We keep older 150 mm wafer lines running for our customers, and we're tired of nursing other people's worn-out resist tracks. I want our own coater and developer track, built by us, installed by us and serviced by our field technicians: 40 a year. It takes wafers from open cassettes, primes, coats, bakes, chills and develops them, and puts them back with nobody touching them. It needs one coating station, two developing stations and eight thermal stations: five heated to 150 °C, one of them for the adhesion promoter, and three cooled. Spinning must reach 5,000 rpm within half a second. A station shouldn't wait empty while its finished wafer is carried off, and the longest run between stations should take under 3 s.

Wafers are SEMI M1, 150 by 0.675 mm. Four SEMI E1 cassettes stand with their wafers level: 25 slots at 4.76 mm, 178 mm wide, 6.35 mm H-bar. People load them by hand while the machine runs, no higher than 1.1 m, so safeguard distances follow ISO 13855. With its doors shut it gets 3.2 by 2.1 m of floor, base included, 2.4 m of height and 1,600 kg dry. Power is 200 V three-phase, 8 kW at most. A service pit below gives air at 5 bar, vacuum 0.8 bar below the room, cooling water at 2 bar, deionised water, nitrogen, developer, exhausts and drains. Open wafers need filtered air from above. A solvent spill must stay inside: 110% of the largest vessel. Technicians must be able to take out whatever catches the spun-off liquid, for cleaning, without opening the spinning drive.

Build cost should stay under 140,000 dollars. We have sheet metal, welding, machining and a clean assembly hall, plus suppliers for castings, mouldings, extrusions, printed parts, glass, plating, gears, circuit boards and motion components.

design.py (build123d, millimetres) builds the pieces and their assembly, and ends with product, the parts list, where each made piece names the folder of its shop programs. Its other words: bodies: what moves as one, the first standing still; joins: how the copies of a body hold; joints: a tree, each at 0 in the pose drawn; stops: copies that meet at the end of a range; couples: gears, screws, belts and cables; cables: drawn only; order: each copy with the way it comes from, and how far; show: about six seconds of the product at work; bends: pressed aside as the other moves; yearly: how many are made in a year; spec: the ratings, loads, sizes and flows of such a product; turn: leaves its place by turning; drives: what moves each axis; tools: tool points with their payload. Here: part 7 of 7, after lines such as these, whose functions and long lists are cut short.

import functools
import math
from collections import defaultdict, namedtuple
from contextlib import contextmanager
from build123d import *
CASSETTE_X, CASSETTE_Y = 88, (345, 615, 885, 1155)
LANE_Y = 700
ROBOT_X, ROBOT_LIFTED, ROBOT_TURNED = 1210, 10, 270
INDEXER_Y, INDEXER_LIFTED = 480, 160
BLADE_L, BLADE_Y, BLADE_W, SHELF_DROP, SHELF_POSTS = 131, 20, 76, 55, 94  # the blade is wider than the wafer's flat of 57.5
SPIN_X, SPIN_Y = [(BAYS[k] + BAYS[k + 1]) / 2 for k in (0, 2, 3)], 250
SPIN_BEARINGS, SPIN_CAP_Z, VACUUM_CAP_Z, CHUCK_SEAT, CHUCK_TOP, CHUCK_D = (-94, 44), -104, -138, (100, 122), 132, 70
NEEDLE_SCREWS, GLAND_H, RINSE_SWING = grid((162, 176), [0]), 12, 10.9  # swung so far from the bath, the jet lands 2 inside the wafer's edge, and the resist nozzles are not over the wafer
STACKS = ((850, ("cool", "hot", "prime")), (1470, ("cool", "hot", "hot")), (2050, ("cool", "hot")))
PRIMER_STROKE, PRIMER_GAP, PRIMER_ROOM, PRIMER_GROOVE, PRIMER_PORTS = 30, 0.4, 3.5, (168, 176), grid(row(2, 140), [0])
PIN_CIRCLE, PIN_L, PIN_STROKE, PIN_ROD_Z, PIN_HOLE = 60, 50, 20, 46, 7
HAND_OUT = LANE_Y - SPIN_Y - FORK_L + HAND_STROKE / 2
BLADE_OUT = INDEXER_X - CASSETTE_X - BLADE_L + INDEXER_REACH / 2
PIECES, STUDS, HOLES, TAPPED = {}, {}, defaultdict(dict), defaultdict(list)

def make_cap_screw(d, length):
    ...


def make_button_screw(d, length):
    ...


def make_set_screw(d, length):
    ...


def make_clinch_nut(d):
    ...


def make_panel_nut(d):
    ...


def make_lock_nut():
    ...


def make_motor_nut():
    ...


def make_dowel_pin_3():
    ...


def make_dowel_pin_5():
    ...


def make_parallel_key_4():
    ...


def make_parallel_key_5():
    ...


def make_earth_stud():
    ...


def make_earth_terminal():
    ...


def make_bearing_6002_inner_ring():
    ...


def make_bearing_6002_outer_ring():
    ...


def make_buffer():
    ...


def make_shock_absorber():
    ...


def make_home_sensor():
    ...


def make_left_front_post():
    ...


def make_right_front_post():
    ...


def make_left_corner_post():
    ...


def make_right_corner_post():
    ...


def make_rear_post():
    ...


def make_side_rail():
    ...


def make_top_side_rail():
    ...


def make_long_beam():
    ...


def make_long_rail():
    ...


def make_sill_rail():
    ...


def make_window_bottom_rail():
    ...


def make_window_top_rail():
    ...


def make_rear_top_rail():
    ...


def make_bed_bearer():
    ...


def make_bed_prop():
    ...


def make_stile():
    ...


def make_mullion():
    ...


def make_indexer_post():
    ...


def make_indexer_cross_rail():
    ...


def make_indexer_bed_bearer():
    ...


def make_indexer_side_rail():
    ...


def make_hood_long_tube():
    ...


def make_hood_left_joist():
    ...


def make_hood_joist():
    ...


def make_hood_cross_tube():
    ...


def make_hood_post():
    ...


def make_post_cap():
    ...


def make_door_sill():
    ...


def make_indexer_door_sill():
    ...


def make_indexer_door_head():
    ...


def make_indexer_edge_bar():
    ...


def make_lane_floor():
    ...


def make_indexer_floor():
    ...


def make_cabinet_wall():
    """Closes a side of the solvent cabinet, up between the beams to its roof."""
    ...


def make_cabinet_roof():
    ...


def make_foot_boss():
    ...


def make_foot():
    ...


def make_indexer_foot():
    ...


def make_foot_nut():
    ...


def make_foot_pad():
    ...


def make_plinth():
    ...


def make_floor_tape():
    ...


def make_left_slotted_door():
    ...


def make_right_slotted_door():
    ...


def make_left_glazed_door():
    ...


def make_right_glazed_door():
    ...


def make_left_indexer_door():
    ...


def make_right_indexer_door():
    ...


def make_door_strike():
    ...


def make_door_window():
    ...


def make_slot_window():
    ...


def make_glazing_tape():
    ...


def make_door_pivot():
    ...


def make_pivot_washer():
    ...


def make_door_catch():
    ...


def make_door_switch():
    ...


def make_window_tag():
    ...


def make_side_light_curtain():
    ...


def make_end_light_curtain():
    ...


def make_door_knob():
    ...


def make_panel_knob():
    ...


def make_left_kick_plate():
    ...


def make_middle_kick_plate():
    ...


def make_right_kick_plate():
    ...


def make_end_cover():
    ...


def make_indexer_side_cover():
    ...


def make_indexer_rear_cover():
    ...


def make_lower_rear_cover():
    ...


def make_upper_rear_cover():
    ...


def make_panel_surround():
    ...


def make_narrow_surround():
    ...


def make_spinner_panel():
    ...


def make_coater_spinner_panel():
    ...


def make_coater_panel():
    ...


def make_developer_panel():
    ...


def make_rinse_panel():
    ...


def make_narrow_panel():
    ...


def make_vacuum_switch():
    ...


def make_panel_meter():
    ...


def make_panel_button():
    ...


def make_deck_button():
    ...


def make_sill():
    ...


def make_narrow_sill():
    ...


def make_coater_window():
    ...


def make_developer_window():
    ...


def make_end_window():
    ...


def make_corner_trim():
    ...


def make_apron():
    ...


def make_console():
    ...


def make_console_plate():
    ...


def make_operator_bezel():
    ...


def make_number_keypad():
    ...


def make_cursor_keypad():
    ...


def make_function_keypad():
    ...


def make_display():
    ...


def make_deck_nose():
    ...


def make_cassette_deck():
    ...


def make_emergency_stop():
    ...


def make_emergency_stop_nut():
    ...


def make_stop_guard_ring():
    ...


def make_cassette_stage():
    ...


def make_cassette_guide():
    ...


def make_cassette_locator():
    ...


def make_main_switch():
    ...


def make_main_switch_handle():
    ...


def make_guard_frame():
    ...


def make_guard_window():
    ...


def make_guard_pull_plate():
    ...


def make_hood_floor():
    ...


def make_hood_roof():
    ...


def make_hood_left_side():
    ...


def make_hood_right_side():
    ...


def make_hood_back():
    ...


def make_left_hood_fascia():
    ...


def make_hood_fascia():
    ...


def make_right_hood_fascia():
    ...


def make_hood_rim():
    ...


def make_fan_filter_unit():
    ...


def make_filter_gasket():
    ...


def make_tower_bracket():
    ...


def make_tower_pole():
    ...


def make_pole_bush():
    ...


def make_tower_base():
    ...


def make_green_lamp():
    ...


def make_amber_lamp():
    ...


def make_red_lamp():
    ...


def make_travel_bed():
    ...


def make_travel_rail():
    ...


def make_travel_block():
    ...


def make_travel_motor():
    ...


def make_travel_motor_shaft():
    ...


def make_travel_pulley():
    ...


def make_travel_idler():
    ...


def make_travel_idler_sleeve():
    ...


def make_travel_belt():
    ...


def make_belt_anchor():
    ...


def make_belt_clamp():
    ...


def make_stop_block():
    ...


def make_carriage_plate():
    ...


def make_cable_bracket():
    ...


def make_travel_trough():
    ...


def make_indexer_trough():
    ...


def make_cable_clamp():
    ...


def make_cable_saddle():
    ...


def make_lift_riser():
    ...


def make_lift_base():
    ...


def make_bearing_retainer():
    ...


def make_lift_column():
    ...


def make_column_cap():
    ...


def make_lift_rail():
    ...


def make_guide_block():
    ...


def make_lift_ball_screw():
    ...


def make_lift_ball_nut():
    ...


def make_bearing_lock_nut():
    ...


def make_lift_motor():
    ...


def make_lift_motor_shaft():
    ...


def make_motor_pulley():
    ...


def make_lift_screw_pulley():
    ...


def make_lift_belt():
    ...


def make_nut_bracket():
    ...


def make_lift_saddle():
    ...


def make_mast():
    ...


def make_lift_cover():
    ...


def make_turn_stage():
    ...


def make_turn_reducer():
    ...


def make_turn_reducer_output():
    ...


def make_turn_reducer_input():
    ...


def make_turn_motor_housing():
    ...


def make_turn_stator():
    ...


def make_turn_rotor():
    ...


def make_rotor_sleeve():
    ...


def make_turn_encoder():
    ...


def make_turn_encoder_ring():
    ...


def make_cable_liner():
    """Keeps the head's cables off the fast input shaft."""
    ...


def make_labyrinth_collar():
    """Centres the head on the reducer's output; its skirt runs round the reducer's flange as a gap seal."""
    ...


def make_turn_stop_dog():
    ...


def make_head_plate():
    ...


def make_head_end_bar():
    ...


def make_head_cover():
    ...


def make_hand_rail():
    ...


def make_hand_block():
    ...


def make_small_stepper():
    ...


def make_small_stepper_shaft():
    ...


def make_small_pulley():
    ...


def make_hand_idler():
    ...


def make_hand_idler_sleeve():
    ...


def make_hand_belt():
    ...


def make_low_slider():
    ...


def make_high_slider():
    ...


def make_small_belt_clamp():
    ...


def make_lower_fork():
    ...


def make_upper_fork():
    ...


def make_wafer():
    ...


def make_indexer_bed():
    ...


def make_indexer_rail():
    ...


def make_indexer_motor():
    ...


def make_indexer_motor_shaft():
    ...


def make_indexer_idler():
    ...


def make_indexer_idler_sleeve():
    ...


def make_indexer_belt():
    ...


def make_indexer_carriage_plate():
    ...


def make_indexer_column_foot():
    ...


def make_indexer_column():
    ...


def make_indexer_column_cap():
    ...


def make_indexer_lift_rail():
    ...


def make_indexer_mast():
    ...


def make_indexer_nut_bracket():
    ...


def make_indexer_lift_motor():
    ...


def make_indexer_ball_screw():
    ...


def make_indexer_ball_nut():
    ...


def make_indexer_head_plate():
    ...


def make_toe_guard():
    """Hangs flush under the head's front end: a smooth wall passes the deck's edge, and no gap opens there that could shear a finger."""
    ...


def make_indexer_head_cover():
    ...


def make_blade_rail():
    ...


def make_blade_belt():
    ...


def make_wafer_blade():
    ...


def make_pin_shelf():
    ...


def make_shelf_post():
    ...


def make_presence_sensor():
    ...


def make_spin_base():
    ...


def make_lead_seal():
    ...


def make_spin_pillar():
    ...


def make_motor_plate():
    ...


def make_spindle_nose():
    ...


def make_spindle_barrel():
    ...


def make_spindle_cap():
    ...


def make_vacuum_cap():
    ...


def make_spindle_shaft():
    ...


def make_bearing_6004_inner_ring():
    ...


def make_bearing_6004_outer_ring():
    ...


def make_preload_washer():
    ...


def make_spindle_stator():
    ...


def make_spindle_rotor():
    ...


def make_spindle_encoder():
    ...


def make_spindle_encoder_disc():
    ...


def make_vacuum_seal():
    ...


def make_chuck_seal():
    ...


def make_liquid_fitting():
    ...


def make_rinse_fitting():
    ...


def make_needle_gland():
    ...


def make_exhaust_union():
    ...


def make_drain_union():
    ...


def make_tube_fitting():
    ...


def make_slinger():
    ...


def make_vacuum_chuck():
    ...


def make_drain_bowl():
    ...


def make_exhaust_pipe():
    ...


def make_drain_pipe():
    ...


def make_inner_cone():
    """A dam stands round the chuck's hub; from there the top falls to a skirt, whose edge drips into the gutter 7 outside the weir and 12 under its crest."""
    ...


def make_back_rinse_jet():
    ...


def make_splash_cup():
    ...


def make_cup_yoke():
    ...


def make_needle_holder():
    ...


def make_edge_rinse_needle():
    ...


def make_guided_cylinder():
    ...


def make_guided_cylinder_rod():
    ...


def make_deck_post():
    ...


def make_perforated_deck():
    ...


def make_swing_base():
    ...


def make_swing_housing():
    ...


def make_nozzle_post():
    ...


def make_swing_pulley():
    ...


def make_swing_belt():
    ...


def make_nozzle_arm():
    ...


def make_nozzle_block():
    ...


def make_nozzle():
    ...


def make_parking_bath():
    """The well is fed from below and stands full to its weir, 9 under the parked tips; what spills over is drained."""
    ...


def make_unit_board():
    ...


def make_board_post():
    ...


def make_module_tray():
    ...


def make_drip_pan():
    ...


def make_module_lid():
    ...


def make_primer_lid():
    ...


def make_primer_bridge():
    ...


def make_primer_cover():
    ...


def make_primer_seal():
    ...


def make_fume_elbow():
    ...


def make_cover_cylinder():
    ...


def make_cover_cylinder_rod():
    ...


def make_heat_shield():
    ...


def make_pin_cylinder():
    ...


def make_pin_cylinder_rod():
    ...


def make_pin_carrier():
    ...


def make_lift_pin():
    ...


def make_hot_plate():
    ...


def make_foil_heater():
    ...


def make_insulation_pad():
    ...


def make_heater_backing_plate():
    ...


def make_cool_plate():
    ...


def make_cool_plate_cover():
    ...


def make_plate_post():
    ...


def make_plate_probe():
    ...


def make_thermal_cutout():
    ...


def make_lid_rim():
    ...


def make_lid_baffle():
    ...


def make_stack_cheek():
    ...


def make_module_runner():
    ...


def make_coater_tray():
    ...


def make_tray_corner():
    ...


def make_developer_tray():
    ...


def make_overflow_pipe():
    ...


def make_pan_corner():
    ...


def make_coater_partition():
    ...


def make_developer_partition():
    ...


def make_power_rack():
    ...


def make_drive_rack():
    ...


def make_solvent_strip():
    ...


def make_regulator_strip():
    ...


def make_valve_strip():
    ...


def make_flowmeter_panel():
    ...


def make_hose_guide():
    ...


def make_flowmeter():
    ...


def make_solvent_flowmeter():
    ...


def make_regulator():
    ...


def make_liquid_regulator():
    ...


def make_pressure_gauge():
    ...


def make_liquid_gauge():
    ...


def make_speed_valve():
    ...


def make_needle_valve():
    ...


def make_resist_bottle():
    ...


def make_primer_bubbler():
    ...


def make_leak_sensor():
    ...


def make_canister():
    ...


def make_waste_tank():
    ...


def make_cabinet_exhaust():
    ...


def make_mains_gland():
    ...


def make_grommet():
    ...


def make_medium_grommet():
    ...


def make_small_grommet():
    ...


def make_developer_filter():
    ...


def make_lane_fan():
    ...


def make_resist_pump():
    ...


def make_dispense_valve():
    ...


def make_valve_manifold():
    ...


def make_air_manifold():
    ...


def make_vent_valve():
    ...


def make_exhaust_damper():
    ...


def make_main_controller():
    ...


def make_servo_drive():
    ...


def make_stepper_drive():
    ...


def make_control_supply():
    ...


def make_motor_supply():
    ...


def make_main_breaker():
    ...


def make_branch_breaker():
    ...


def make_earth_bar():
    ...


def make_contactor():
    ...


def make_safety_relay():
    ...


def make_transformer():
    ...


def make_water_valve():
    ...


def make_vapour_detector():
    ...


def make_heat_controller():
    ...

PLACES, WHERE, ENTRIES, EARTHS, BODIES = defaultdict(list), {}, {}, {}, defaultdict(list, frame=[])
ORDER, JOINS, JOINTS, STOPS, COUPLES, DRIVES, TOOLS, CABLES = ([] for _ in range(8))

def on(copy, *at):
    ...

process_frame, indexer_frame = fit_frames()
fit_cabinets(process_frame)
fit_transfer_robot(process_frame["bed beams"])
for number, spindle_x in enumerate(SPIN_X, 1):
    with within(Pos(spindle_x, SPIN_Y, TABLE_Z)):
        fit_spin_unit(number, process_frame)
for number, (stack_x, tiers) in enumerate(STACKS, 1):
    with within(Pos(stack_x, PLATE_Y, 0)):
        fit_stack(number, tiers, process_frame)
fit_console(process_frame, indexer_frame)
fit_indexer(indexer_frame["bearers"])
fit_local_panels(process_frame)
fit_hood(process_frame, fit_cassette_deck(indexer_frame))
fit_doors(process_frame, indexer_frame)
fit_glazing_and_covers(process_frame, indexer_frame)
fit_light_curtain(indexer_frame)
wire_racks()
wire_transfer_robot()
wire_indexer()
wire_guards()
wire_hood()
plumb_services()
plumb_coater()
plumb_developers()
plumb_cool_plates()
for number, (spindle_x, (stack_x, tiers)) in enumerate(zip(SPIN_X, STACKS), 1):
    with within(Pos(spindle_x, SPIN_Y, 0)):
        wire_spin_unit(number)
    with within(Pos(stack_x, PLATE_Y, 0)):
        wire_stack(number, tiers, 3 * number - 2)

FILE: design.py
def listed_pieces():
    """The pieces, with the threads of those that are bought."""
    for name, entry in PIECES.items():
        threads = [{"male": False, "d": t.d, "pitch": t.pitch, "from": list(t.at), "to": list(t.at + t.way * t.thread)} for t in TAPPED[name]]
        if name in STUDS:
            d, pitch, length = STUDS[name]
            threads.append({"male": True, "d": d, "pitch": pitch, "from": [0, 0, 0], "to": [0, 0, -length]})
        if PLACES[name]:
            yield name, {**entry, "threads": entry.get("threads", []) + threads} if threads and "bought" in entry else entry


def copies(name, shape):
    return [place * shape for place in PLACES[name]]


if __name__ == "__main__":
    assembly = Compound(children=[
        *copies("Lock nut", make_lock_nut()),  # Lock nut
        *copies("Motor nut", make_motor_nut()),  # Motor nut
        *copies("Dowel pin 3", make_dowel_pin_3()),  # Dowel pin 3
        *copies("Dowel pin 5", make_dowel_pin_5()),  # Dowel pin 5
        *copies("Parallel key 4", make_parallel_key_4()),  # Parallel key 4
        *copies("Parallel key 5", make_parallel_key_5()),  # Parallel key 5
        *copies("Earth stud", make_earth_stud()),  # Earth stud
        *copies("Earth terminal", make_earth_terminal()),  # Earth terminal
        *copies("Bearing 6002 inner ring", make_bearing_6002_inner_ring()),  # Bearing 6002 inner ring
        *copies("Bearing 6002 outer ring", make_bearing_6002_outer_ring()),  # Bearing 6002 outer ring
        *copies("Buffer", make_buffer()),  # Buffer
        *copies("Shock absorber", make_shock_absorber()),  # Shock absorber
        *copies("Home sensor", make_home_sensor()),  # Home sensor
        *copies("Left front post", make_left_front_post()),  # Left front post
        *copies("Right front post", make_right_front_post()),  # Right front post
        *copies("Left corner post", make_left_corner_post()),  # Left corner post
        *copies("Right corner post", make_right_corner_post()),  # Right corner post
        *copies("Rear post", make_rear_post()),  # Rear post
        *copies("Side rail", make_side_rail()),  # Side rail
        *copies("Top side rail", make_top_side_rail()),  # Top side rail
        *copies("Long beam", make_long_beam()),  # Long beam
        *copies("Long rail", make_long_rail()),  # Long rail
        *copies("Sill rail", make_sill_rail()),  # Sill rail
        *copies("Window bottom rail", make_window_bottom_rail()),  # Window bottom rail
        *copies("Window top rail", make_window_top_rail()),  # Window top rail
        *copies("Rear top rail", make_rear_top_rail()),  # Rear top rail
        *copies("Bed bearer", make_bed_bearer()),  # Bed bearer
        *copies("Bed prop", make_bed_prop()),  # Bed prop
        *copies("Stile", make_stile()),  # Stile
        *copies("Mullion", make_mullion()),  # Mullion
        *copies("Indexer post", make_indexer_post()),  # Indexer post
        *copies("Indexer cross rail", make_indexer_cross_rail()),  # Indexer cross rail
        *copies("Indexer bed bearer", make_indexer_bed_bearer()),  # Indexer bed bearer
        *copies("Indexer side rail", make_indexer_side_rail()),  # Indexer side rail
        *copies("Hood long tube", make_hood_long_tube()),  # Hood long tube
        *copies("Hood left joist", make_hood_left_joist()),  # Hood left joist
        *copies("Hood joist", make_hood_joist()),  # Hood joist
        *copies("Hood cross tube", make_hood_cross_tube()),  # Hood cross tube
        *copies("Hood post", make_hood_post()),  # Hood post
        *copies("Post cap", make_post_cap()),  # Post cap
        *copies("Door sill", make_door_sill()),  # Door sill
        *copies("Indexer door sill", make_indexer_door_sill()),  # Indexer door sill
        *copies("Indexer door head", make_indexer_door_head()),  # Indexer door head
        *copies("Indexer edge bar", make_indexer_edge_bar()),  # Indexer edge bar
        *copies("Lane floor", make_lane_floor()),  # Lane floor
        *copies("Indexer floor", make_indexer_floor()),  # Indexer floor
        *copies("Cabinet wall", make_cabinet_wall()),  # Cabinet wall
        *copies("Cabinet roof", make_cabinet_roof()),  # Cabinet roof
        *copies("Foot boss", make_foot_boss()),  # Foot boss
        *copies("Foot", make_foot()),  # Foot
        *copies("Indexer foot", make_indexer_foot()),  # Indexer foot
        *copies("Foot nut", make_foot_nut()),  # Foot nut
        *copies("Foot pad", make_foot_pad()),  # Foot pad
        *copies("Plinth", make_plinth()),  # Plinth
        *copies("Floor tape", make_floor_tape()),  # Floor tape
        *copies("Left slotted door", make_left_slotted_door()),  # Left slotted door
        *copies("Right slotted door", make_right_slotted_door()),  # Right slotted door
        *copies("Left glazed door", make_left_glazed_door()),  # Left glazed door
        *copies("Right glazed door", make_right_glazed_door()),  # Right glazed door
        *copies("Left indexer door", make_left_indexer_door()),  # Left indexer door
        *copies("Right indexer door", make_right_indexer_door()),  # Right indexer door
        *copies("Door strike", make_door_strike()),  # Door strike
        *copies("Door window", make_door_window()),  # Door window
        *copies("Slot window", make_slot_window()),  # Slot window
        *copies("Glazing tape", make_glazing_tape()),  # Glazing tape
        *copies("Door pivot", make_door_pivot()),  # Door pivot
        *copies("Pivot washer", make_pivot_washer()),  # Pivot washer
        *copies("Door catch", make_door_catch()),  # Door catch
        *copies("Door switch", make_door_switch()),  # Door switch
        *copies("Window tag", make_window_tag()),  # Window tag
        *copies("Side light curtain", make_side_light_curtain()),  # Side light curtain
        *copies("End light curtain", make_end_light_curtain()),  # End light curtain
        *copies("Door knob", make_door_knob()),  # Door knob
        *copies("Panel knob", make_panel_knob()),  # Panel knob
        *copies("Left kick plate", make_left_kick_plate()),  # Left kick plate
        *copies("Middle kick plate", make_middle_kick_plate()),  # Middle kick plate
        *copies("Right kick plate", make_right_kick_plate()),  # Right kick plate
        *copies("End cover", make_end_cover()),  # End cover
        *copies("Indexer side cover", make_indexer_side_cover()),  # Indexer side cover
        *copies("Indexer rear cover", make_indexer_rear_cover()),  # Indexer rear cover
        *copies("Lower rear cover", make_lower_rear_cover()),  # Lower rear cover
        *copies("Upper rear cover", make_upper_rear_cover()),  # Upper rear cover
        *copies("Panel surround", make_panel_surround()),  # Panel surround
        *copies("Narrow surround", make_narrow_surround()),  # Narrow surround
        *copies("Spinner panel", make_spinner_panel()),  # Spinner panel
        *copies("Coater spinner panel", make_coater_spinner_panel()),  # Coater spinner panel
        *copies("Coater panel", make_coater_panel()),  # Coater panel
        *copies("Developer panel", make_developer_panel()),  # Developer panel
        *copies("Rinse panel", make_rinse_panel()),  # Rinse panel
        *copies("Narrow panel", make_narrow_panel()),  # Narrow panel
        *copies("Vacuum switch", make_vacuum_switch()),  # Vacuum switch
        *copies("Panel meter", make_panel_meter()),  # Panel meter
        *copies("Panel button", make_panel_button()),  # Panel button
        *copies("Deck button", make_deck_button()),  # Deck button
        *copies("Sill", make_sill()),  # Sill
        *copies("Narrow sill", make_narrow_sill()),  # Narrow sill
        *copies("Coater window", make_coater_window()),  # Coater window
        *copies("Developer window", make_developer_window()),  # Developer window
        *copies("End window", make_end_window()),  # End window
        *copies("Corner trim", make_corner_trim()),  # Corner trim
        *copies("Apron", make_apron()),  # Apron
        *copies("Console", make_console()),  # Console
        *copies("Console plate", make_console_plate()),  # Console plate
        *copies("Operator bezel", make_operator_bezel()),  # Operator bezel
        *copies("Number keypad", make_number_keypad()),  # Number keypad
        *copies("Cursor keypad", make_cursor_keypad()),  # Cursor keypad
        *copies("Function keypad", make_function_keypad()),  # Function keypad
        *copies("Display", make_display()),  # Display
        *copies("Deck nose", make_deck_nose()),  # Deck nose
        *copies("Cassette deck", make_cassette_deck()),  # Cassette deck
        *copies("Emergency stop", make_emergency_stop()),  # Emergency stop
        *copies("Emergency stop nut", make_emergency_stop_nut()),  # Emergency stop nut
        *copies("Stop guard ring", make_stop_guard_ring()),  # Stop guard ring
        *copies("Cassette stage", make_cassette_stage()),  # Cassette stage
        *copies("Cassette guide", make_cassette_guide()),  # Cassette guide
        *copies("Cassette locator", make_cassette_locator()),  # Cassette locator
        *copies("Main switch", make_main_switch()),  # Main switch
        *copies("Main switch handle", make_main_switch_handle()),  # Main switch handle
        *copies("Guard frame", make_guard_frame()),  # Guard frame
        *copies("Guard window", make_guard_window()),  # Guard window
        *copies("Guard pull plate", make_guard_pull_plate()),  # Guard pull plate
        *copies("Hood floor", make_hood_floor()),  # Hood floor
        *copies("Hood roof", make_hood_roof()),  # Hood roof
        *copies("Hood left side", make_hood_left_side()),  # Hood left side
        *copies("Hood right side", make_hood_right_side()),  # Hood right side
        *copies("Hood back", make_hood_back()),  # Hood back
        *copies("Left hood fascia", make_left_hood_fascia()),  # Left hood fascia
        *copies("Hood fascia", make_hood_fascia()),  # Hood fascia
        *copies("Right hood fascia", make_right_hood_fascia()),  # Right hood fascia
        *copies("Hood rim", make_hood_rim()),  # Hood rim
        *copies("Fan filter unit", make_fan_filter_unit()),  # Fan filter unit
        *copies("Filter gasket", make_filter_gasket()),  # Filter gasket
        *copies("Tower bracket", make_tower_bracket()),  # Tower bracket
        *copies("Tower pole", make_tower_pole()),  # Tower pole
        *copies("Pole bush", make_pole_bush()),  # Pole bush
        *copies("Tower base", make_tower_base()),  # Tower base
        *copies("Green lamp", make_green_lamp()),  # Green lamp
        *copies("Amber lamp", make_amber_lamp()),  # Amber lamp
        *copies("Red lamp", make_red_lamp()),  # Red lamp
        *copies("Travel bed", make_travel_bed()),  # Travel bed
        *copies("Travel rail", make_travel_rail()),  # Travel rail
        *copies("Travel block", make_travel_block()),  # Travel block
        *copies("Travel motor", make_travel_motor()),  # Travel motor
        *copies("Travel motor shaft", make_travel_motor_shaft()),  # Travel motor shaft
        *copies("Travel pulley", make_travel_pulley()),  # Travel pulley
        *copies("Travel idler", make_travel_idler()),  # Travel idler
        *copies("Travel idler sleeve", make_travel_idler_sleeve()),  # Travel idler sleeve
        *copies("Travel belt", make_travel_belt()),  # Travel belt
        *copies("Belt anchor", make_belt_anchor()),  # Belt anchor
        *copies("Belt clamp", make_belt_clamp()),  # Belt clamp
        *copies("Stop block", make_stop_block()),  # Stop block
        *copies("Carriage plate", make_carriage_plate()),  # Carriage plate
        *copies("Cable bracket", make_cable_bracket()),  # Cable bracket
        *copies("Travel trough", make_travel_trough()),  # Travel trough
        *copies("Indexer trough", make_indexer_trough()),  # Indexer trough
        *copies("Cable clamp", make_cable_clamp()),  # Cable clamp
        *copies("Cable saddle", make_cable_saddle()),  # Cable saddle
        *copies("Lift riser", make_lift_riser()),  # Lift riser
        *copies("Lift base", make_lift_base()),  # Lift base
        *copies("Bearing retainer", make_bearing_retainer()),  # Bearing retainer
        *copies("Lift column", make_lift_column()),  # Lift column
        *copies("Column cap", make_column_cap()),  # Column cap
        *copies("Lift rail", make_lift_rail()),  # Lift rail
        *copies("Guide block", make_guide_block()),  # Guide block
        *copies("Lift ball screw", make_lift_ball_screw()),  # Lift ball screw
        *copies("Lift ball nut", make_lift_ball_nut()),  # Lift ball nut
        *copies("Bearing lock nut", make_bearing_lock_nut()),  # Bearing lock nut
        *copies("Lift motor", make_lift_motor()),  # Lift motor
        *copies("Lift motor shaft", make_lift_motor_shaft()),  # Lift motor shaft
        *copies("Motor pulley", make_motor_pulley()),  # Motor pulley
        *copies("Lift screw pulley", make_lift_screw_pulley()),  # Lift screw pulley
        *copies("Lift belt", make_lift_belt()),  # Lift belt
        *copies("Nut bracket", make_nut_bracket()),  # Nut bracket
        *copies("Lift saddle", make_lift_saddle()),  # Lift saddle
        *copies("Mast", make_mast()),  # Mast
        *copies("Lift cover", make_lift_cover()),  # Lift cover
        *copies("Turn stage", make_turn_stage()),  # Turn stage
        *copies("Turn reducer", make_turn_reducer()),  # Turn reducer
        *copies("Turn reducer output", make_turn_reducer_output()),  # Turn reducer output
        *copies("Turn reducer input", make_turn_reducer_input()),  # Turn reducer input
        *copies("Turn motor housing", make_turn_motor_housing()),  # Turn motor housing
        *copies("Turn stator", make_turn_stator()),  # Turn stator
        *copies("Turn rotor", make_turn_rotor()),  # Turn rotor
        *copies("Rotor sleeve", make_rotor_sleeve()),  # Rotor sleeve
        *copies("Turn encoder", make_turn_encoder()),  # Turn encoder
        *copies("Turn encoder ring", make_turn_encoder_ring()),  # Turn encoder ring
        *copies("Cable liner", make_cable_liner()),  # Cable liner
        *copies("Labyrinth collar", make_labyrinth_collar()),  # Labyrinth collar
        *copies("Turn stop dog", make_turn_stop_dog()),  # Turn stop dog
        *copies("Head plate", make_head_plate()),  # Head plate
        *copies("Head end bar", make_head_end_bar()),  # Head end bar
        *copies("Head cover", make_head_cover()),  # Head cover
        *copies("Hand rail", make_hand_rail()),  # Hand rail
        *copies("Hand block", make_hand_block()),  # Hand block
        *copies("Small stepper", make_small_stepper()),  # Small stepper
        *copies("Small stepper shaft", make_small_stepper_shaft()),  # Small stepper shaft
        *copies("Small pulley", make_small_pulley()),  # Small pulley
        *copies("Hand idler", make_hand_idler()),  # Hand idler
        *copies("Hand idler sleeve", make_hand_idler_sleeve()),  # Hand idler sleeve
        *copies("Hand belt", make_hand_belt()),  # Hand belt
        *copies("Low slider", make_low_slider()),  # Low slider
        *copies("High slider", make_high_slider()),  # High slider
        *copies("Small belt clamp", make_small_belt_clamp()),  # Small belt clamp
        *copies("Lower fork", make_lower_fork()),  # Lower fork
        *copies("Upper fork", make_upper_fork()),  # Upper fork
        *copies("Wafer", make_wafer()),  # Wafer
        *copies("Indexer bed", make_indexer_bed()),  # Indexer bed
        *copies("Indexer rail", make_indexer_rail()),  # Indexer rail
        *copies("Indexer motor", make_indexer_motor()),  # Indexer motor
        *copies("Indexer motor shaft", make_indexer_motor_shaft()),  # Indexer motor shaft
        *copies("Indexer idler", make_indexer_idler()),  # Indexer idler
        *copies("Indexer idler sleeve", make_indexer_idler_sleeve()),  # Indexer idler sleeve
        *copies("Indexer belt", make_indexer_belt()),  # Indexer belt
        *copies("Indexer carriage plate", make_indexer_carriage_plate()),  # Indexer carriage plate
        *copies("Indexer column foot", make_indexer_column_foot()),  # Indexer column foot
        *copies("Indexer column", make_indexer_column()),  # Indexer column
        *copies("Indexer column cap", make_indexer_column_cap()),  # Indexer column cap
        *copies("Indexer lift rail", make_indexer_lift_rail()),  # Indexer lift rail
        *copies("Indexer mast", make_indexer_mast()),  # Indexer mast
        *copies("Indexer nut bracket", make_indexer_nut_bracket()),  # Indexer nut bracket
        *copies("Indexer lift motor", make_indexer_lift_motor()),  # Indexer lift motor
        *copies("Indexer ball screw", make_indexer_ball_screw()),  # Indexer ball screw
        *copies("Indexer ball nut", make_indexer_ball_nut()),  # Indexer ball nut
        *copies("Indexer head plate", make_indexer_head_plate()),  # Indexer head plate
        *copies("Toe guard", make_toe_guard()),  # Toe guard
        *copies("Indexer head cover", make_indexer_head_cover()),  # Indexer head cover
        *copies("Blade rail", make_blade_rail()),  # Blade rail
        *copies("Blade belt", make_blade_belt()),  # Blade belt
        *copies("Wafer blade", make_wafer_blade()),  # Wafer blade
        *copies("Pin shelf", make_pin_shelf()),  # Pin shelf
        *copies("Shelf post", make_shelf_post()),  # Shelf post
        *copies("Presence sensor", make_presence_sensor()),  # Presence sensor
        *copies("Spin base", make_spin_base()),  # Spin base
        *copies("Lead seal", make_lead_seal()),  # Lead seal
        *copies("Spin pillar", make_spin_pillar()),  # Spin pillar
        *copies("Motor plate", make_motor_plate()),  # Motor plate
        *copies("Spindle nose", make_spindle_nose()),  # Spindle nose
        *copies("Spindle barrel", make_spindle_barrel()),  # Spindle barrel
        *copies("Spindle cap", make_spindle_cap()),  # Spindle cap
        *copies("Vacuum cap", make_vacuum_cap()),  # Vacuum cap
        *copies("Spindle shaft", make_spindle_shaft()),  # Spindle shaft
        *copies("Bearing 6004 inner ring", make_bearing_6004_inner_ring()),  # Bearing 6004 inner ring
        *copies("Bearing 6004 outer ring", make_bearing_6004_outer_ring()),  # Bearing 6004 outer ring
        *copies("Preload washer", make_preload_washer()),  # Preload washer
        *copies("Spindle stator", make_spindle_stator()),  # Spindle stator
        *copies("Spindle rotor", make_spindle_rotor()),  # Spindle rotor
        *copies("Spindle encoder", make_spindle_encoder()),  # Spindle encoder
        *copies("Spindle encoder disc", make_spindle_encoder_disc()),  # Spindle encoder disc
        *copies("Vacuum seal", make_vacuum_seal()),  # Vacuum seal
        *copies("Chuck seal", make_chuck_seal()),  # Chuck seal
        *copies("Liquid fitting", make_liquid_fitting()),  # Liquid fitting
        *copies("Rinse fitting", make_rinse_fitting()),  # Rinse fitting
        *copies("Needle gland", make_needle_gland()),  # Needle gland
        *copies("Exhaust union", make_exhaust_union()),  # Exhaust union
        *copies("Drain union", make_drain_union()),  # Drain union
        *copies("Tube fitting", make_tube_fitting()),  # Tube fitting
        *copies("Slinger", make_slinger()),  # Slinger
        *copies("Vacuum chuck", make_vacuum_chuck()),  # Vacuum chuck
        *copies("Drain bowl", make_drain_bowl()),  # Drain bowl
        *copies("Exhaust pipe", make_exhaust_pipe()),  # Exhaust pipe
        *copies("Drain pipe", make_drain_pipe()),  # Drain pipe
        *copies("Inner cone", make_inner_cone()),  # Inner cone
        *copies("Back rinse jet", make_back_rinse_jet()),  # Back rinse jet
        *copies("Splash cup", make_splash_cup()),  # Splash cup
        *copies("Cup yoke", make_cup_yoke()),  # Cup yoke
        *copies("Needle holder", make_needle_holder()),  # Needle holder
        *copies("Edge rinse needle", make_edge_rinse_needle()),  # Edge rinse needle
        *copies("Guided cylinder", make_guided_cylinder()),  # Guided cylinder
        *copies("Guided cylinder rod", make_guided_cylinder_rod()),  # Guided cylinder rod
        *copies("Deck post", make_deck_post()),  # Deck post
        *copies("Perforated deck", make_perforated_deck()),  # Perforated deck
        *copies("Swing base", make_swing_base()),  # Swing base
        *copies("Swing housing", make_swing_housing()),  # Swing housing
        *copies("Nozzle post", make_nozzle_post()),  # Nozzle post
        *copies("Swing pulley", make_swing_pulley()),  # Swing pulley
        *copies("Swing belt", make_swing_belt()),  # Swing belt
        *copies("Nozzle arm", make_nozzle_arm()),  # Nozzle arm
        *copies("Nozzle block", make_nozzle_block()),  # Nozzle block
        *copies("Nozzle", make_nozzle()),  # Nozzle
        *copies("Parking bath", make_parking_bath()),  # Parking bath
        *copies("Unit board", make_unit_board()),  # Unit board
        *copies("Board post", make_board_post()),  # Board post
        *copies("Module tray", make_module_tray()),  # Module tray
        *copies("Drip pan", make_drip_pan()),  # Drip pan
        *copies("Module lid", make_module_lid()),  # Module lid
        *copies("Primer lid", make_primer_lid()),  # Primer lid
        *copies("Primer bridge", make_primer_bridge()),  # Primer bridge
        *copies("Primer cover", make_primer_cover()),  # Primer cover
        *copies("Primer seal", make_primer_seal()),  # Primer seal
        *copies("Fume elbow", make_fume_elbow()),  # Fume elbow
        *copies("Cover cylinder", make_cover_cylinder()),  # Cover cylinder
        *copies("Cover cylinder rod", make_cover_cylinder_rod()),  # Cover cylinder rod
        *copies("Heat shield", make_heat_shield()),  # Heat shield
        *copies("Pin cylinder", make_pin_cylinder()),  # Pin cylinder
        *copies("Pin cylinder rod", make_pin_cylinder_rod()),  # Pin cylinder rod
        *copies("Pin carrier", make_pin_carrier()),  # Pin carrier
        *copies("Lift pin", make_lift_pin()),  # Lift pin
        *copies("Hot plate", make_hot_plate()),  # Hot plate
        *copies("Foil heater", make_foil_heater()),  # Foil heater
        *copies("Insulation pad", make_insulation_pad()),  # Insulation pad
        *copies("Heater backing plate", make_heater_backing_plate()),  # Heater backing plate
        *copies("Cool plate", make_cool_plate()),  # Cool plate
        *copies("Cool plate cover", make_cool_plate_cover()),  # Cool plate cover
        *copies("Plate post", make_plate_post()),  # Plate post
        *copies("Plate probe", make_plate_probe()),  # Plate probe
        *copies("Thermal cutout", make_thermal_cutout()),  # Thermal cutout
        *copies("Lid rim", make_lid_rim()),  # Lid rim
        *copies("Lid baffle", make_lid_baffle()),  # Lid baffle
        *copies("Stack cheek", make_stack_cheek()),  # Stack cheek
        *copies("Module runner", make_module_runner()),  # Module runner
        *copies("Coater tray", make_coater_tray()),  # Coater tray
        *copies("Tray corner", make_tray_corner()),  # Tray corner
        *copies("Developer tray", make_developer_tray()),  # Developer tray
        *copies("Overflow pipe", make_overflow_pipe()),  # Overflow pipe
        *copies("Pan corner", make_pan_corner()),  # Pan corner
        *copies("Coater partition", make_coater_partition()),  # Coater partition
        *copies("Developer partition", make_developer_partition()),  # Developer partition
        *copies("Power rack", make_power_rack()),  # Power rack
        *copies("Drive rack", make_drive_rack()),  # Drive rack
        *copies("Solvent strip", make_solvent_strip()),  # Solvent strip
        *copies("Regulator strip", make_regulator_strip()),  # Regulator strip
        *copies("Valve strip", make_valve_strip()),  # Valve strip
        *copies("Flowmeter panel", make_flowmeter_panel()),  # Flowmeter panel
        *copies("Hose guide", make_hose_guide()),  # Hose guide
        *copies("Flowmeter", make_flowmeter()),  # Flowmeter
        *copies("Solvent flowmeter", make_solvent_flowmeter()),  # Solvent flowmeter
        *copies("Regulator", make_regulator()),  # Regulator
        *copies("Liquid regulator", make_liquid_regulator()),  # Liquid regulator
        *copies("Pressure gauge", make_pressure_gauge()),  # Pressure gauge
        *copies("Liquid gauge", make_liquid_gauge()),  # Liquid gauge
        *copies("Speed valve", make_speed_valve()),  # Speed valve
        *copies("Needle valve", make_needle_valve()),  # Needle valve
        *copies("Resist bottle", make_resist_bottle()),  # Resist bottle
        *copies("Primer bubbler", make_primer_bubbler()),  # Primer bubbler
        *copies("Leak sensor", make_leak_sensor()),  # Leak sensor
        *copies("Canister", make_canister()),  # Canister
        *copies("Waste tank", make_waste_tank()),  # Waste tank
        *copies("Cabinet exhaust", make_cabinet_exhaust()),  # Cabinet exhaust
        *copies("Mains gland", make_mains_gland()),  # Mains gland
        *copies("Grommet", make_grommet()),  # Grommet
        *copies("Medium grommet", make_medium_grommet()),  # Medium grommet
        *copies("Small grommet", make_small_grommet()),  # Small grommet
        *copies("Developer filter", make_developer_filter()),  # Developer filter
        *copies("Lane fan", make_lane_fan()),  # Lane fan
        *copies("Resist pump", make_resist_pump()),  # Resist pump
        *copies("Dispense valve", make_dispense_valve()),  # Dispense valve
        *copies("Valve manifold", make_valve_manifold()),  # Valve manifold
        *copies("Air manifold", make_air_manifold()),  # Air manifold
        *copies("Vent valve", make_vent_valve()),  # Vent valve
        *copies("Exhaust damper", make_exhaust_damper()),  # Exhaust damper
        *copies("Main controller", make_main_controller()),  # Main controller
        *copies("Servo drive", make_servo_drive()),  # Servo drive
        *copies("Stepper drive", make_stepper_drive()),  # Stepper drive
        *copies("Control supply", make_control_supply()),  # Control supply
        *copies("Motor supply", make_motor_supply()),  # Motor supply
        *copies("Main breaker", make_main_breaker()),  # Main breaker
        *copies("Branch breaker", make_branch_breaker()),  # Branch breaker
        *copies("Earth bar", make_earth_bar()),  # Earth bar
        *copies("Contactor", make_contactor()),  # Contactor
        *copies("Safety relay", make_safety_relay()),  # Safety relay
        *copies("Transformer", make_transformer()),  # Transformer
        *copies("Water valve", make_water_valve()),  # Water valve
        *copies("Vapour detector", make_vapour_detector()),  # Vapour detector
        *copies("Heat controller", make_heat_controller()),  # Heat controller
        *copies("Clinch nut M3", make_clinch_nut(3)),  # Clinch nut M3
        *copies("Clinch nut M4", make_clinch_nut(4)),  # Clinch nut M4
        *copies("Clinch nut M6", make_clinch_nut(6)),  # Clinch nut M6
        *copies("Panel nut M3", make_panel_nut(3)),  # Panel nut M3
        *copies("Panel nut M8", make_panel_nut(8)),  # Panel nut M8
        *copies("Panel nut M10", make_panel_nut(10)),  # Panel nut M10
        *copies("Panel nut M12", make_panel_nut(12)),  # Panel nut M12
        *copies("Panel nut M16", make_panel_nut(16)),  # Panel nut M16
        *copies("Panel nut M32", make_panel_nut(32)),  # Panel nut M32
        *copies("Button screw M3x8 with nylon patch", make_button_screw(3, 8)),  # Button screw M3x8 with nylon patch
        *copies("Button screw M3x12 with nylon patch", make_button_screw(3, 12)),  # Button screw M3x12 with nylon patch
        *copies("Button screw M4x8 with nylon patch", make_button_screw(4, 8)),  # Button screw M4x8 with nylon patch
        *copies("Button screw M4x12 with nylon patch", make_button_screw(4, 12)),  # Button screw M4x12 with nylon patch
        *copies("Button screw M6x10 with nylon patch", make_button_screw(6, 10)),  # Button screw M6x10 with nylon patch
        *copies("Cap screw M3x10 with thread lock", make_cap_screw(3, 10)),  # Cap screw M3x10 with thread lock
        *copies("Cap screw M3x14 with thread lock", make_cap_screw(3, 14)),  # Cap screw M3x14 with thread lock
        *copies("Cap screw M3x16 with thread lock", make_cap_screw(3, 16)),  # Cap screw M3x16 with thread lock
        *copies("Cap screw M3x20 with nylon patch", make_cap_screw(3, 20)),  # Cap screw M3x20 with nylon patch
        *copies("Cap screw M3x35 with thread lock", make_cap_screw(3, 35)),  # Cap screw M3x35 with thread lock
        *copies("Cap screw M4x10 with thread lock", make_cap_screw(4, 10)),  # Cap screw M4x10 with thread lock
        *copies("Cap screw M4x12 with thread lock", make_cap_screw(4, 12)),  # Cap screw M4x12 with thread lock
        *copies("Cap screw M4x16 with thread lock", make_cap_screw(4, 16)),  # Cap screw M4x16 with thread lock
        *copies("Cap screw M4x25 with thread lock", make_cap_screw(4, 25)),  # Cap screw M4x25 with thread lock
        *copies("Cap screw M4x60 with thread lock", make_cap_screw(4, 60)),  # Cap screw M4x60 with thread lock
        *copies("Cap screw M5x16 with thread lock", make_cap_screw(5, 16)),  # Cap screw M5x16 with thread lock
        *copies("Cap screw M5x20 with thread lock", make_cap_screw(5, 20)),  # Cap screw M5x20 with thread lock
        *copies("Cap screw M5x25 with thread lock", make_cap_screw(5, 25)),  # Cap screw M5x25 with thread lock
        *copies("Cap screw M5x60 with thread lock", make_cap_screw(5, 60)),  # Cap screw M5x60 with thread lock
        *copies("Cap screw M6x16 with nylon patch", make_cap_screw(6, 16)),  # Cap screw M6x16 with nylon patch
        *copies("Cap screw M6x25 with thread lock", make_cap_screw(6, 25)),  # Cap screw M6x25 with thread lock
        *copies("Cap screw M6x80 with thread lock", make_cap_screw(6, 80)),  # Cap screw M6x80 with thread lock
        *copies("Cap screw M8x35 with thread lock", make_cap_screw(8, 35)),  # Cap screw M8x35 with thread lock
        *copies("Set screw M3x4 with thread lock", make_set_screw(3, 4)),  # Set screw M3x4 with thread lock
        *copies("Set screw M4x5 with thread lock", make_set_screw(4, 5)),  # Set screw M4x5 with thread lock
        *copies("Set screw M4x10 with nylon patch", make_set_screw(4, 10)),  # Set screw M4x10 with nylon patch
        *copies("Set screw M6x8 with thread lock", make_set_screw(6, 8)),  # Set screw M6x8 with thread lock
    ])

product = {
    "name": "Wafer coater and developer track with transfer robots",
    "yearly": 40,
    "pieces": dict(listed_pieces()),
    "bodies": BODIES, "joins": JOINS, "joints": JOINTS, "stops": STOPS, "couples": COUPLES, "drives": DRIVES, "tools": TOOLS,
    "bends": [["Primer seal-1", "Hot plate-2"]],  # shut, the lip is pressed back by 0.9
    # Rails
    #   200 V, three phases, 30 A: mains gland, lockable Main switch and Main breaker. Through Branch breaker 1 (10 A) it feeds the four fan filter units (0.6 A each) and the Control supply (2 A).
    #   200 V behind the two Contactors in series, 32 A: Branch breaker 2 for the Heat controllers (five heaters of 2.5 A, 8.7 A in the fullest phase);
    #     Branch breaker 3 for the Transformer (3 kVA, 8.7 A), which feeds the Servo drives and the Motor supply.
    #   Earth: the Earth bar has a wire to a terminal on each frame, the hood, the drive rack and the three covers over mains parts; each mains lead has an earth core.
    #   48 V, 12 A: Motor supply, looped through the eight Stepper drives.
    #   24 V, 14 A: Control supply, for the Safety relay and the Main controller, and through its bus cables for the six Unit boards (0.5 A each).
    # Motors; each cable carries the windings, the encoder and, where there is one, the brake
    #   spindles 1 to 3: Servo drives 1 to 3 (12 A peak), with a second cable for the encoder
    #   travel: Servo drive 4; lift and its brake: Servo drive 5, by the trailing band; turn: Servo drive 6, by the band and the hanging loop
    #   lower and upper hand with their home and wafer sensors: Stepper drives 7 and 8 (4 A), by band, loop and the hollow shaft
    #   indexer travel, lift with its brake, and reach with its home, wafer and mapping sensors: Stepper drives 1 to 3; nozzle swings: Stepper drives 4 to 6
    # Air: Unit boards 1 to 3 switch Valve manifolds 1 to 3 (cup, nozzle lift, vacuum, dispense) and read the reed, vacuum and exhaust switches;
    #   Unit boards 4 to 6 read the pins' reed switches and switch the Air manifolds, six loads each: 1, three pin lifts, primer cover, promoter and purge; 2, five pin lifts and the handover pins;
    #   3, edge rinse, back rinse, parking bath, the solvent canister's outlet, developer pump and developer top-up
    # Heat: each Heat controller reads its Plate probe; those of the hot plates switch their Foil heater through the Thermal cutout
    # Main controller: end sensors of both travels, cassette, leak, tank and vapour sensors, the primer cover's reed switches, all buttons, display, keypads, lane fan and signal tower.
    #   Its outputs, on the valves' 24 V, hold the Water valves (three cool plates, deionised water) and both canisters' Vent valves open, 1.2 A in all. A leak in a Drip pan shuts its Water valve.
    #   Vapour, a leak, lost exhaust or an open door at the solvent cabinet shuts that canister's outlet and gas, and vents it; a leak in the developer's tray shuts all water and the top-up, and vents that canister.
    #   A stop, the Main switch or lost power does all of this. Nothing moves behind the cabinet doors
    # The Emergency stops, and the Door switches of the five windows and the indexer, open the Safety relay (stop category 1): the liquid valves shut and all axes brake under power, a spindle in 0.1 s.
    #   After 0.3 s it takes the drives' torque off and drops both Contactors, watched by their mirror contacts, and the valves' 24 V; the spring brakes close.
    #   The valve of a chuck's vacuum is open without current, so the wafer stays held; if the mains fail, the dynamic brakes stop spindles and travel
    # The light curtains stop the two robots only, within 0.12 s of a broken beam, and then take their torque off; spinning and baking go on. ISO 13855 asks 240 for that; the transfer robot stays 290 behind the beams.
    #   The indexer comes nearer, so it is harmless by itself (under 75 N and 4 J): its travel has 60 N and 1.6 J, its reach 26 N. Its lift is stronger, but the Toe guard leaves it no shearing edge,
    #   and with the blade off its home sensor it moves by one cassette slot at most
    "cables": CABLES,
    "order": ORDER,

    "show": [
        {"move": {"travel": SPIN_X[1] - ROBOT_X, "lift": 34, "cup 1": 40, "nozzle lift 1": 40, "indexer travel": INDEXER_Y - CASSETTE_Y[2] - BLADE_Y, "indexer lift": -90}, "seconds": 0.9},
        {"move": {"lower hand": HAND_OUT, "nozzle swing 1": -40, "indexer reach": BLADE_OUT, "spindle 1": 180}, "seconds": 0.8},
        {"move": {"lower hand": 0, "upper hand": HAND_OUT, "nozzle lift 1": 0, "indexer lift": -87, "spindle 1": 720}, "seconds": 0.8},
        {"move": {"upper hand": 0, "indexer reach": 0, "nozzle lift 1": 40, "nozzle lift 3": 40, "spindle 1": 1620}, "seconds": 0.8},
        {"move": {"turn": -180, "travel": STACKS[0][0] - ROBOT_X, "lift": 301, "nozzle swing 1": -RINSE_SWING, "nozzle swing 3": -40, "cup 2": 40, "cup 3": 40, "indexer travel": INDEXER_Y - LANE_Y - BLADE_Y, "indexer lift": 55, "spindle 1": 3240}, "seconds": 1.5},
        {"move": {"upper hand": HAND_OUT, "nozzle lift 1": 0, "handover pins": PIN_STROKE, "spindle 1": 3960, "spindle 2": 360, "spindle 3": 360}, "seconds": 1},
        {"move": {"plate pins 13": PIN_STROKE, "nozzle lift 1": 40, "spindle 1": 4680, "spindle 2": 720, "spindle 3": 720}, "seconds": 1},
        {"move": {"upper hand": 0, "plate pins 13": 0, "nozzle swing 1": 0, "spindle 2": 1080, "spindle 3": 1080}, "seconds": 1},
        {"move": {"primer cover": PRIMER_STROKE, "nozzle lift 1": 0, "cup 1": 0, "travel": STACKS[1][0] - ROBOT_X}, "seconds": 1}],
    "spec": {"grams": 1375000, "volts": 200, "watts": 8000, "hot": {f"Foil heater-{n}": 250 for n in range(1, 6)},
             "flows": [{"of": "water", "bar": 2, "in": list(on("Tube fitting-4", 0, 0, 14).at), "out": list(on("Tube fitting-5", 0, 0, 14).at), "bore": 2.5},
                       {"of": "air", "bar": 0.8, "in": list(on("Vacuum chuck-2", 0, 0, CHUCK_TOP - 3).at), "out": list(on("Tube fitting-2", 0, 0, 14).at), "bore": 2.5}]},  # the chuck's vacuum, 0.8 bar below the room
}
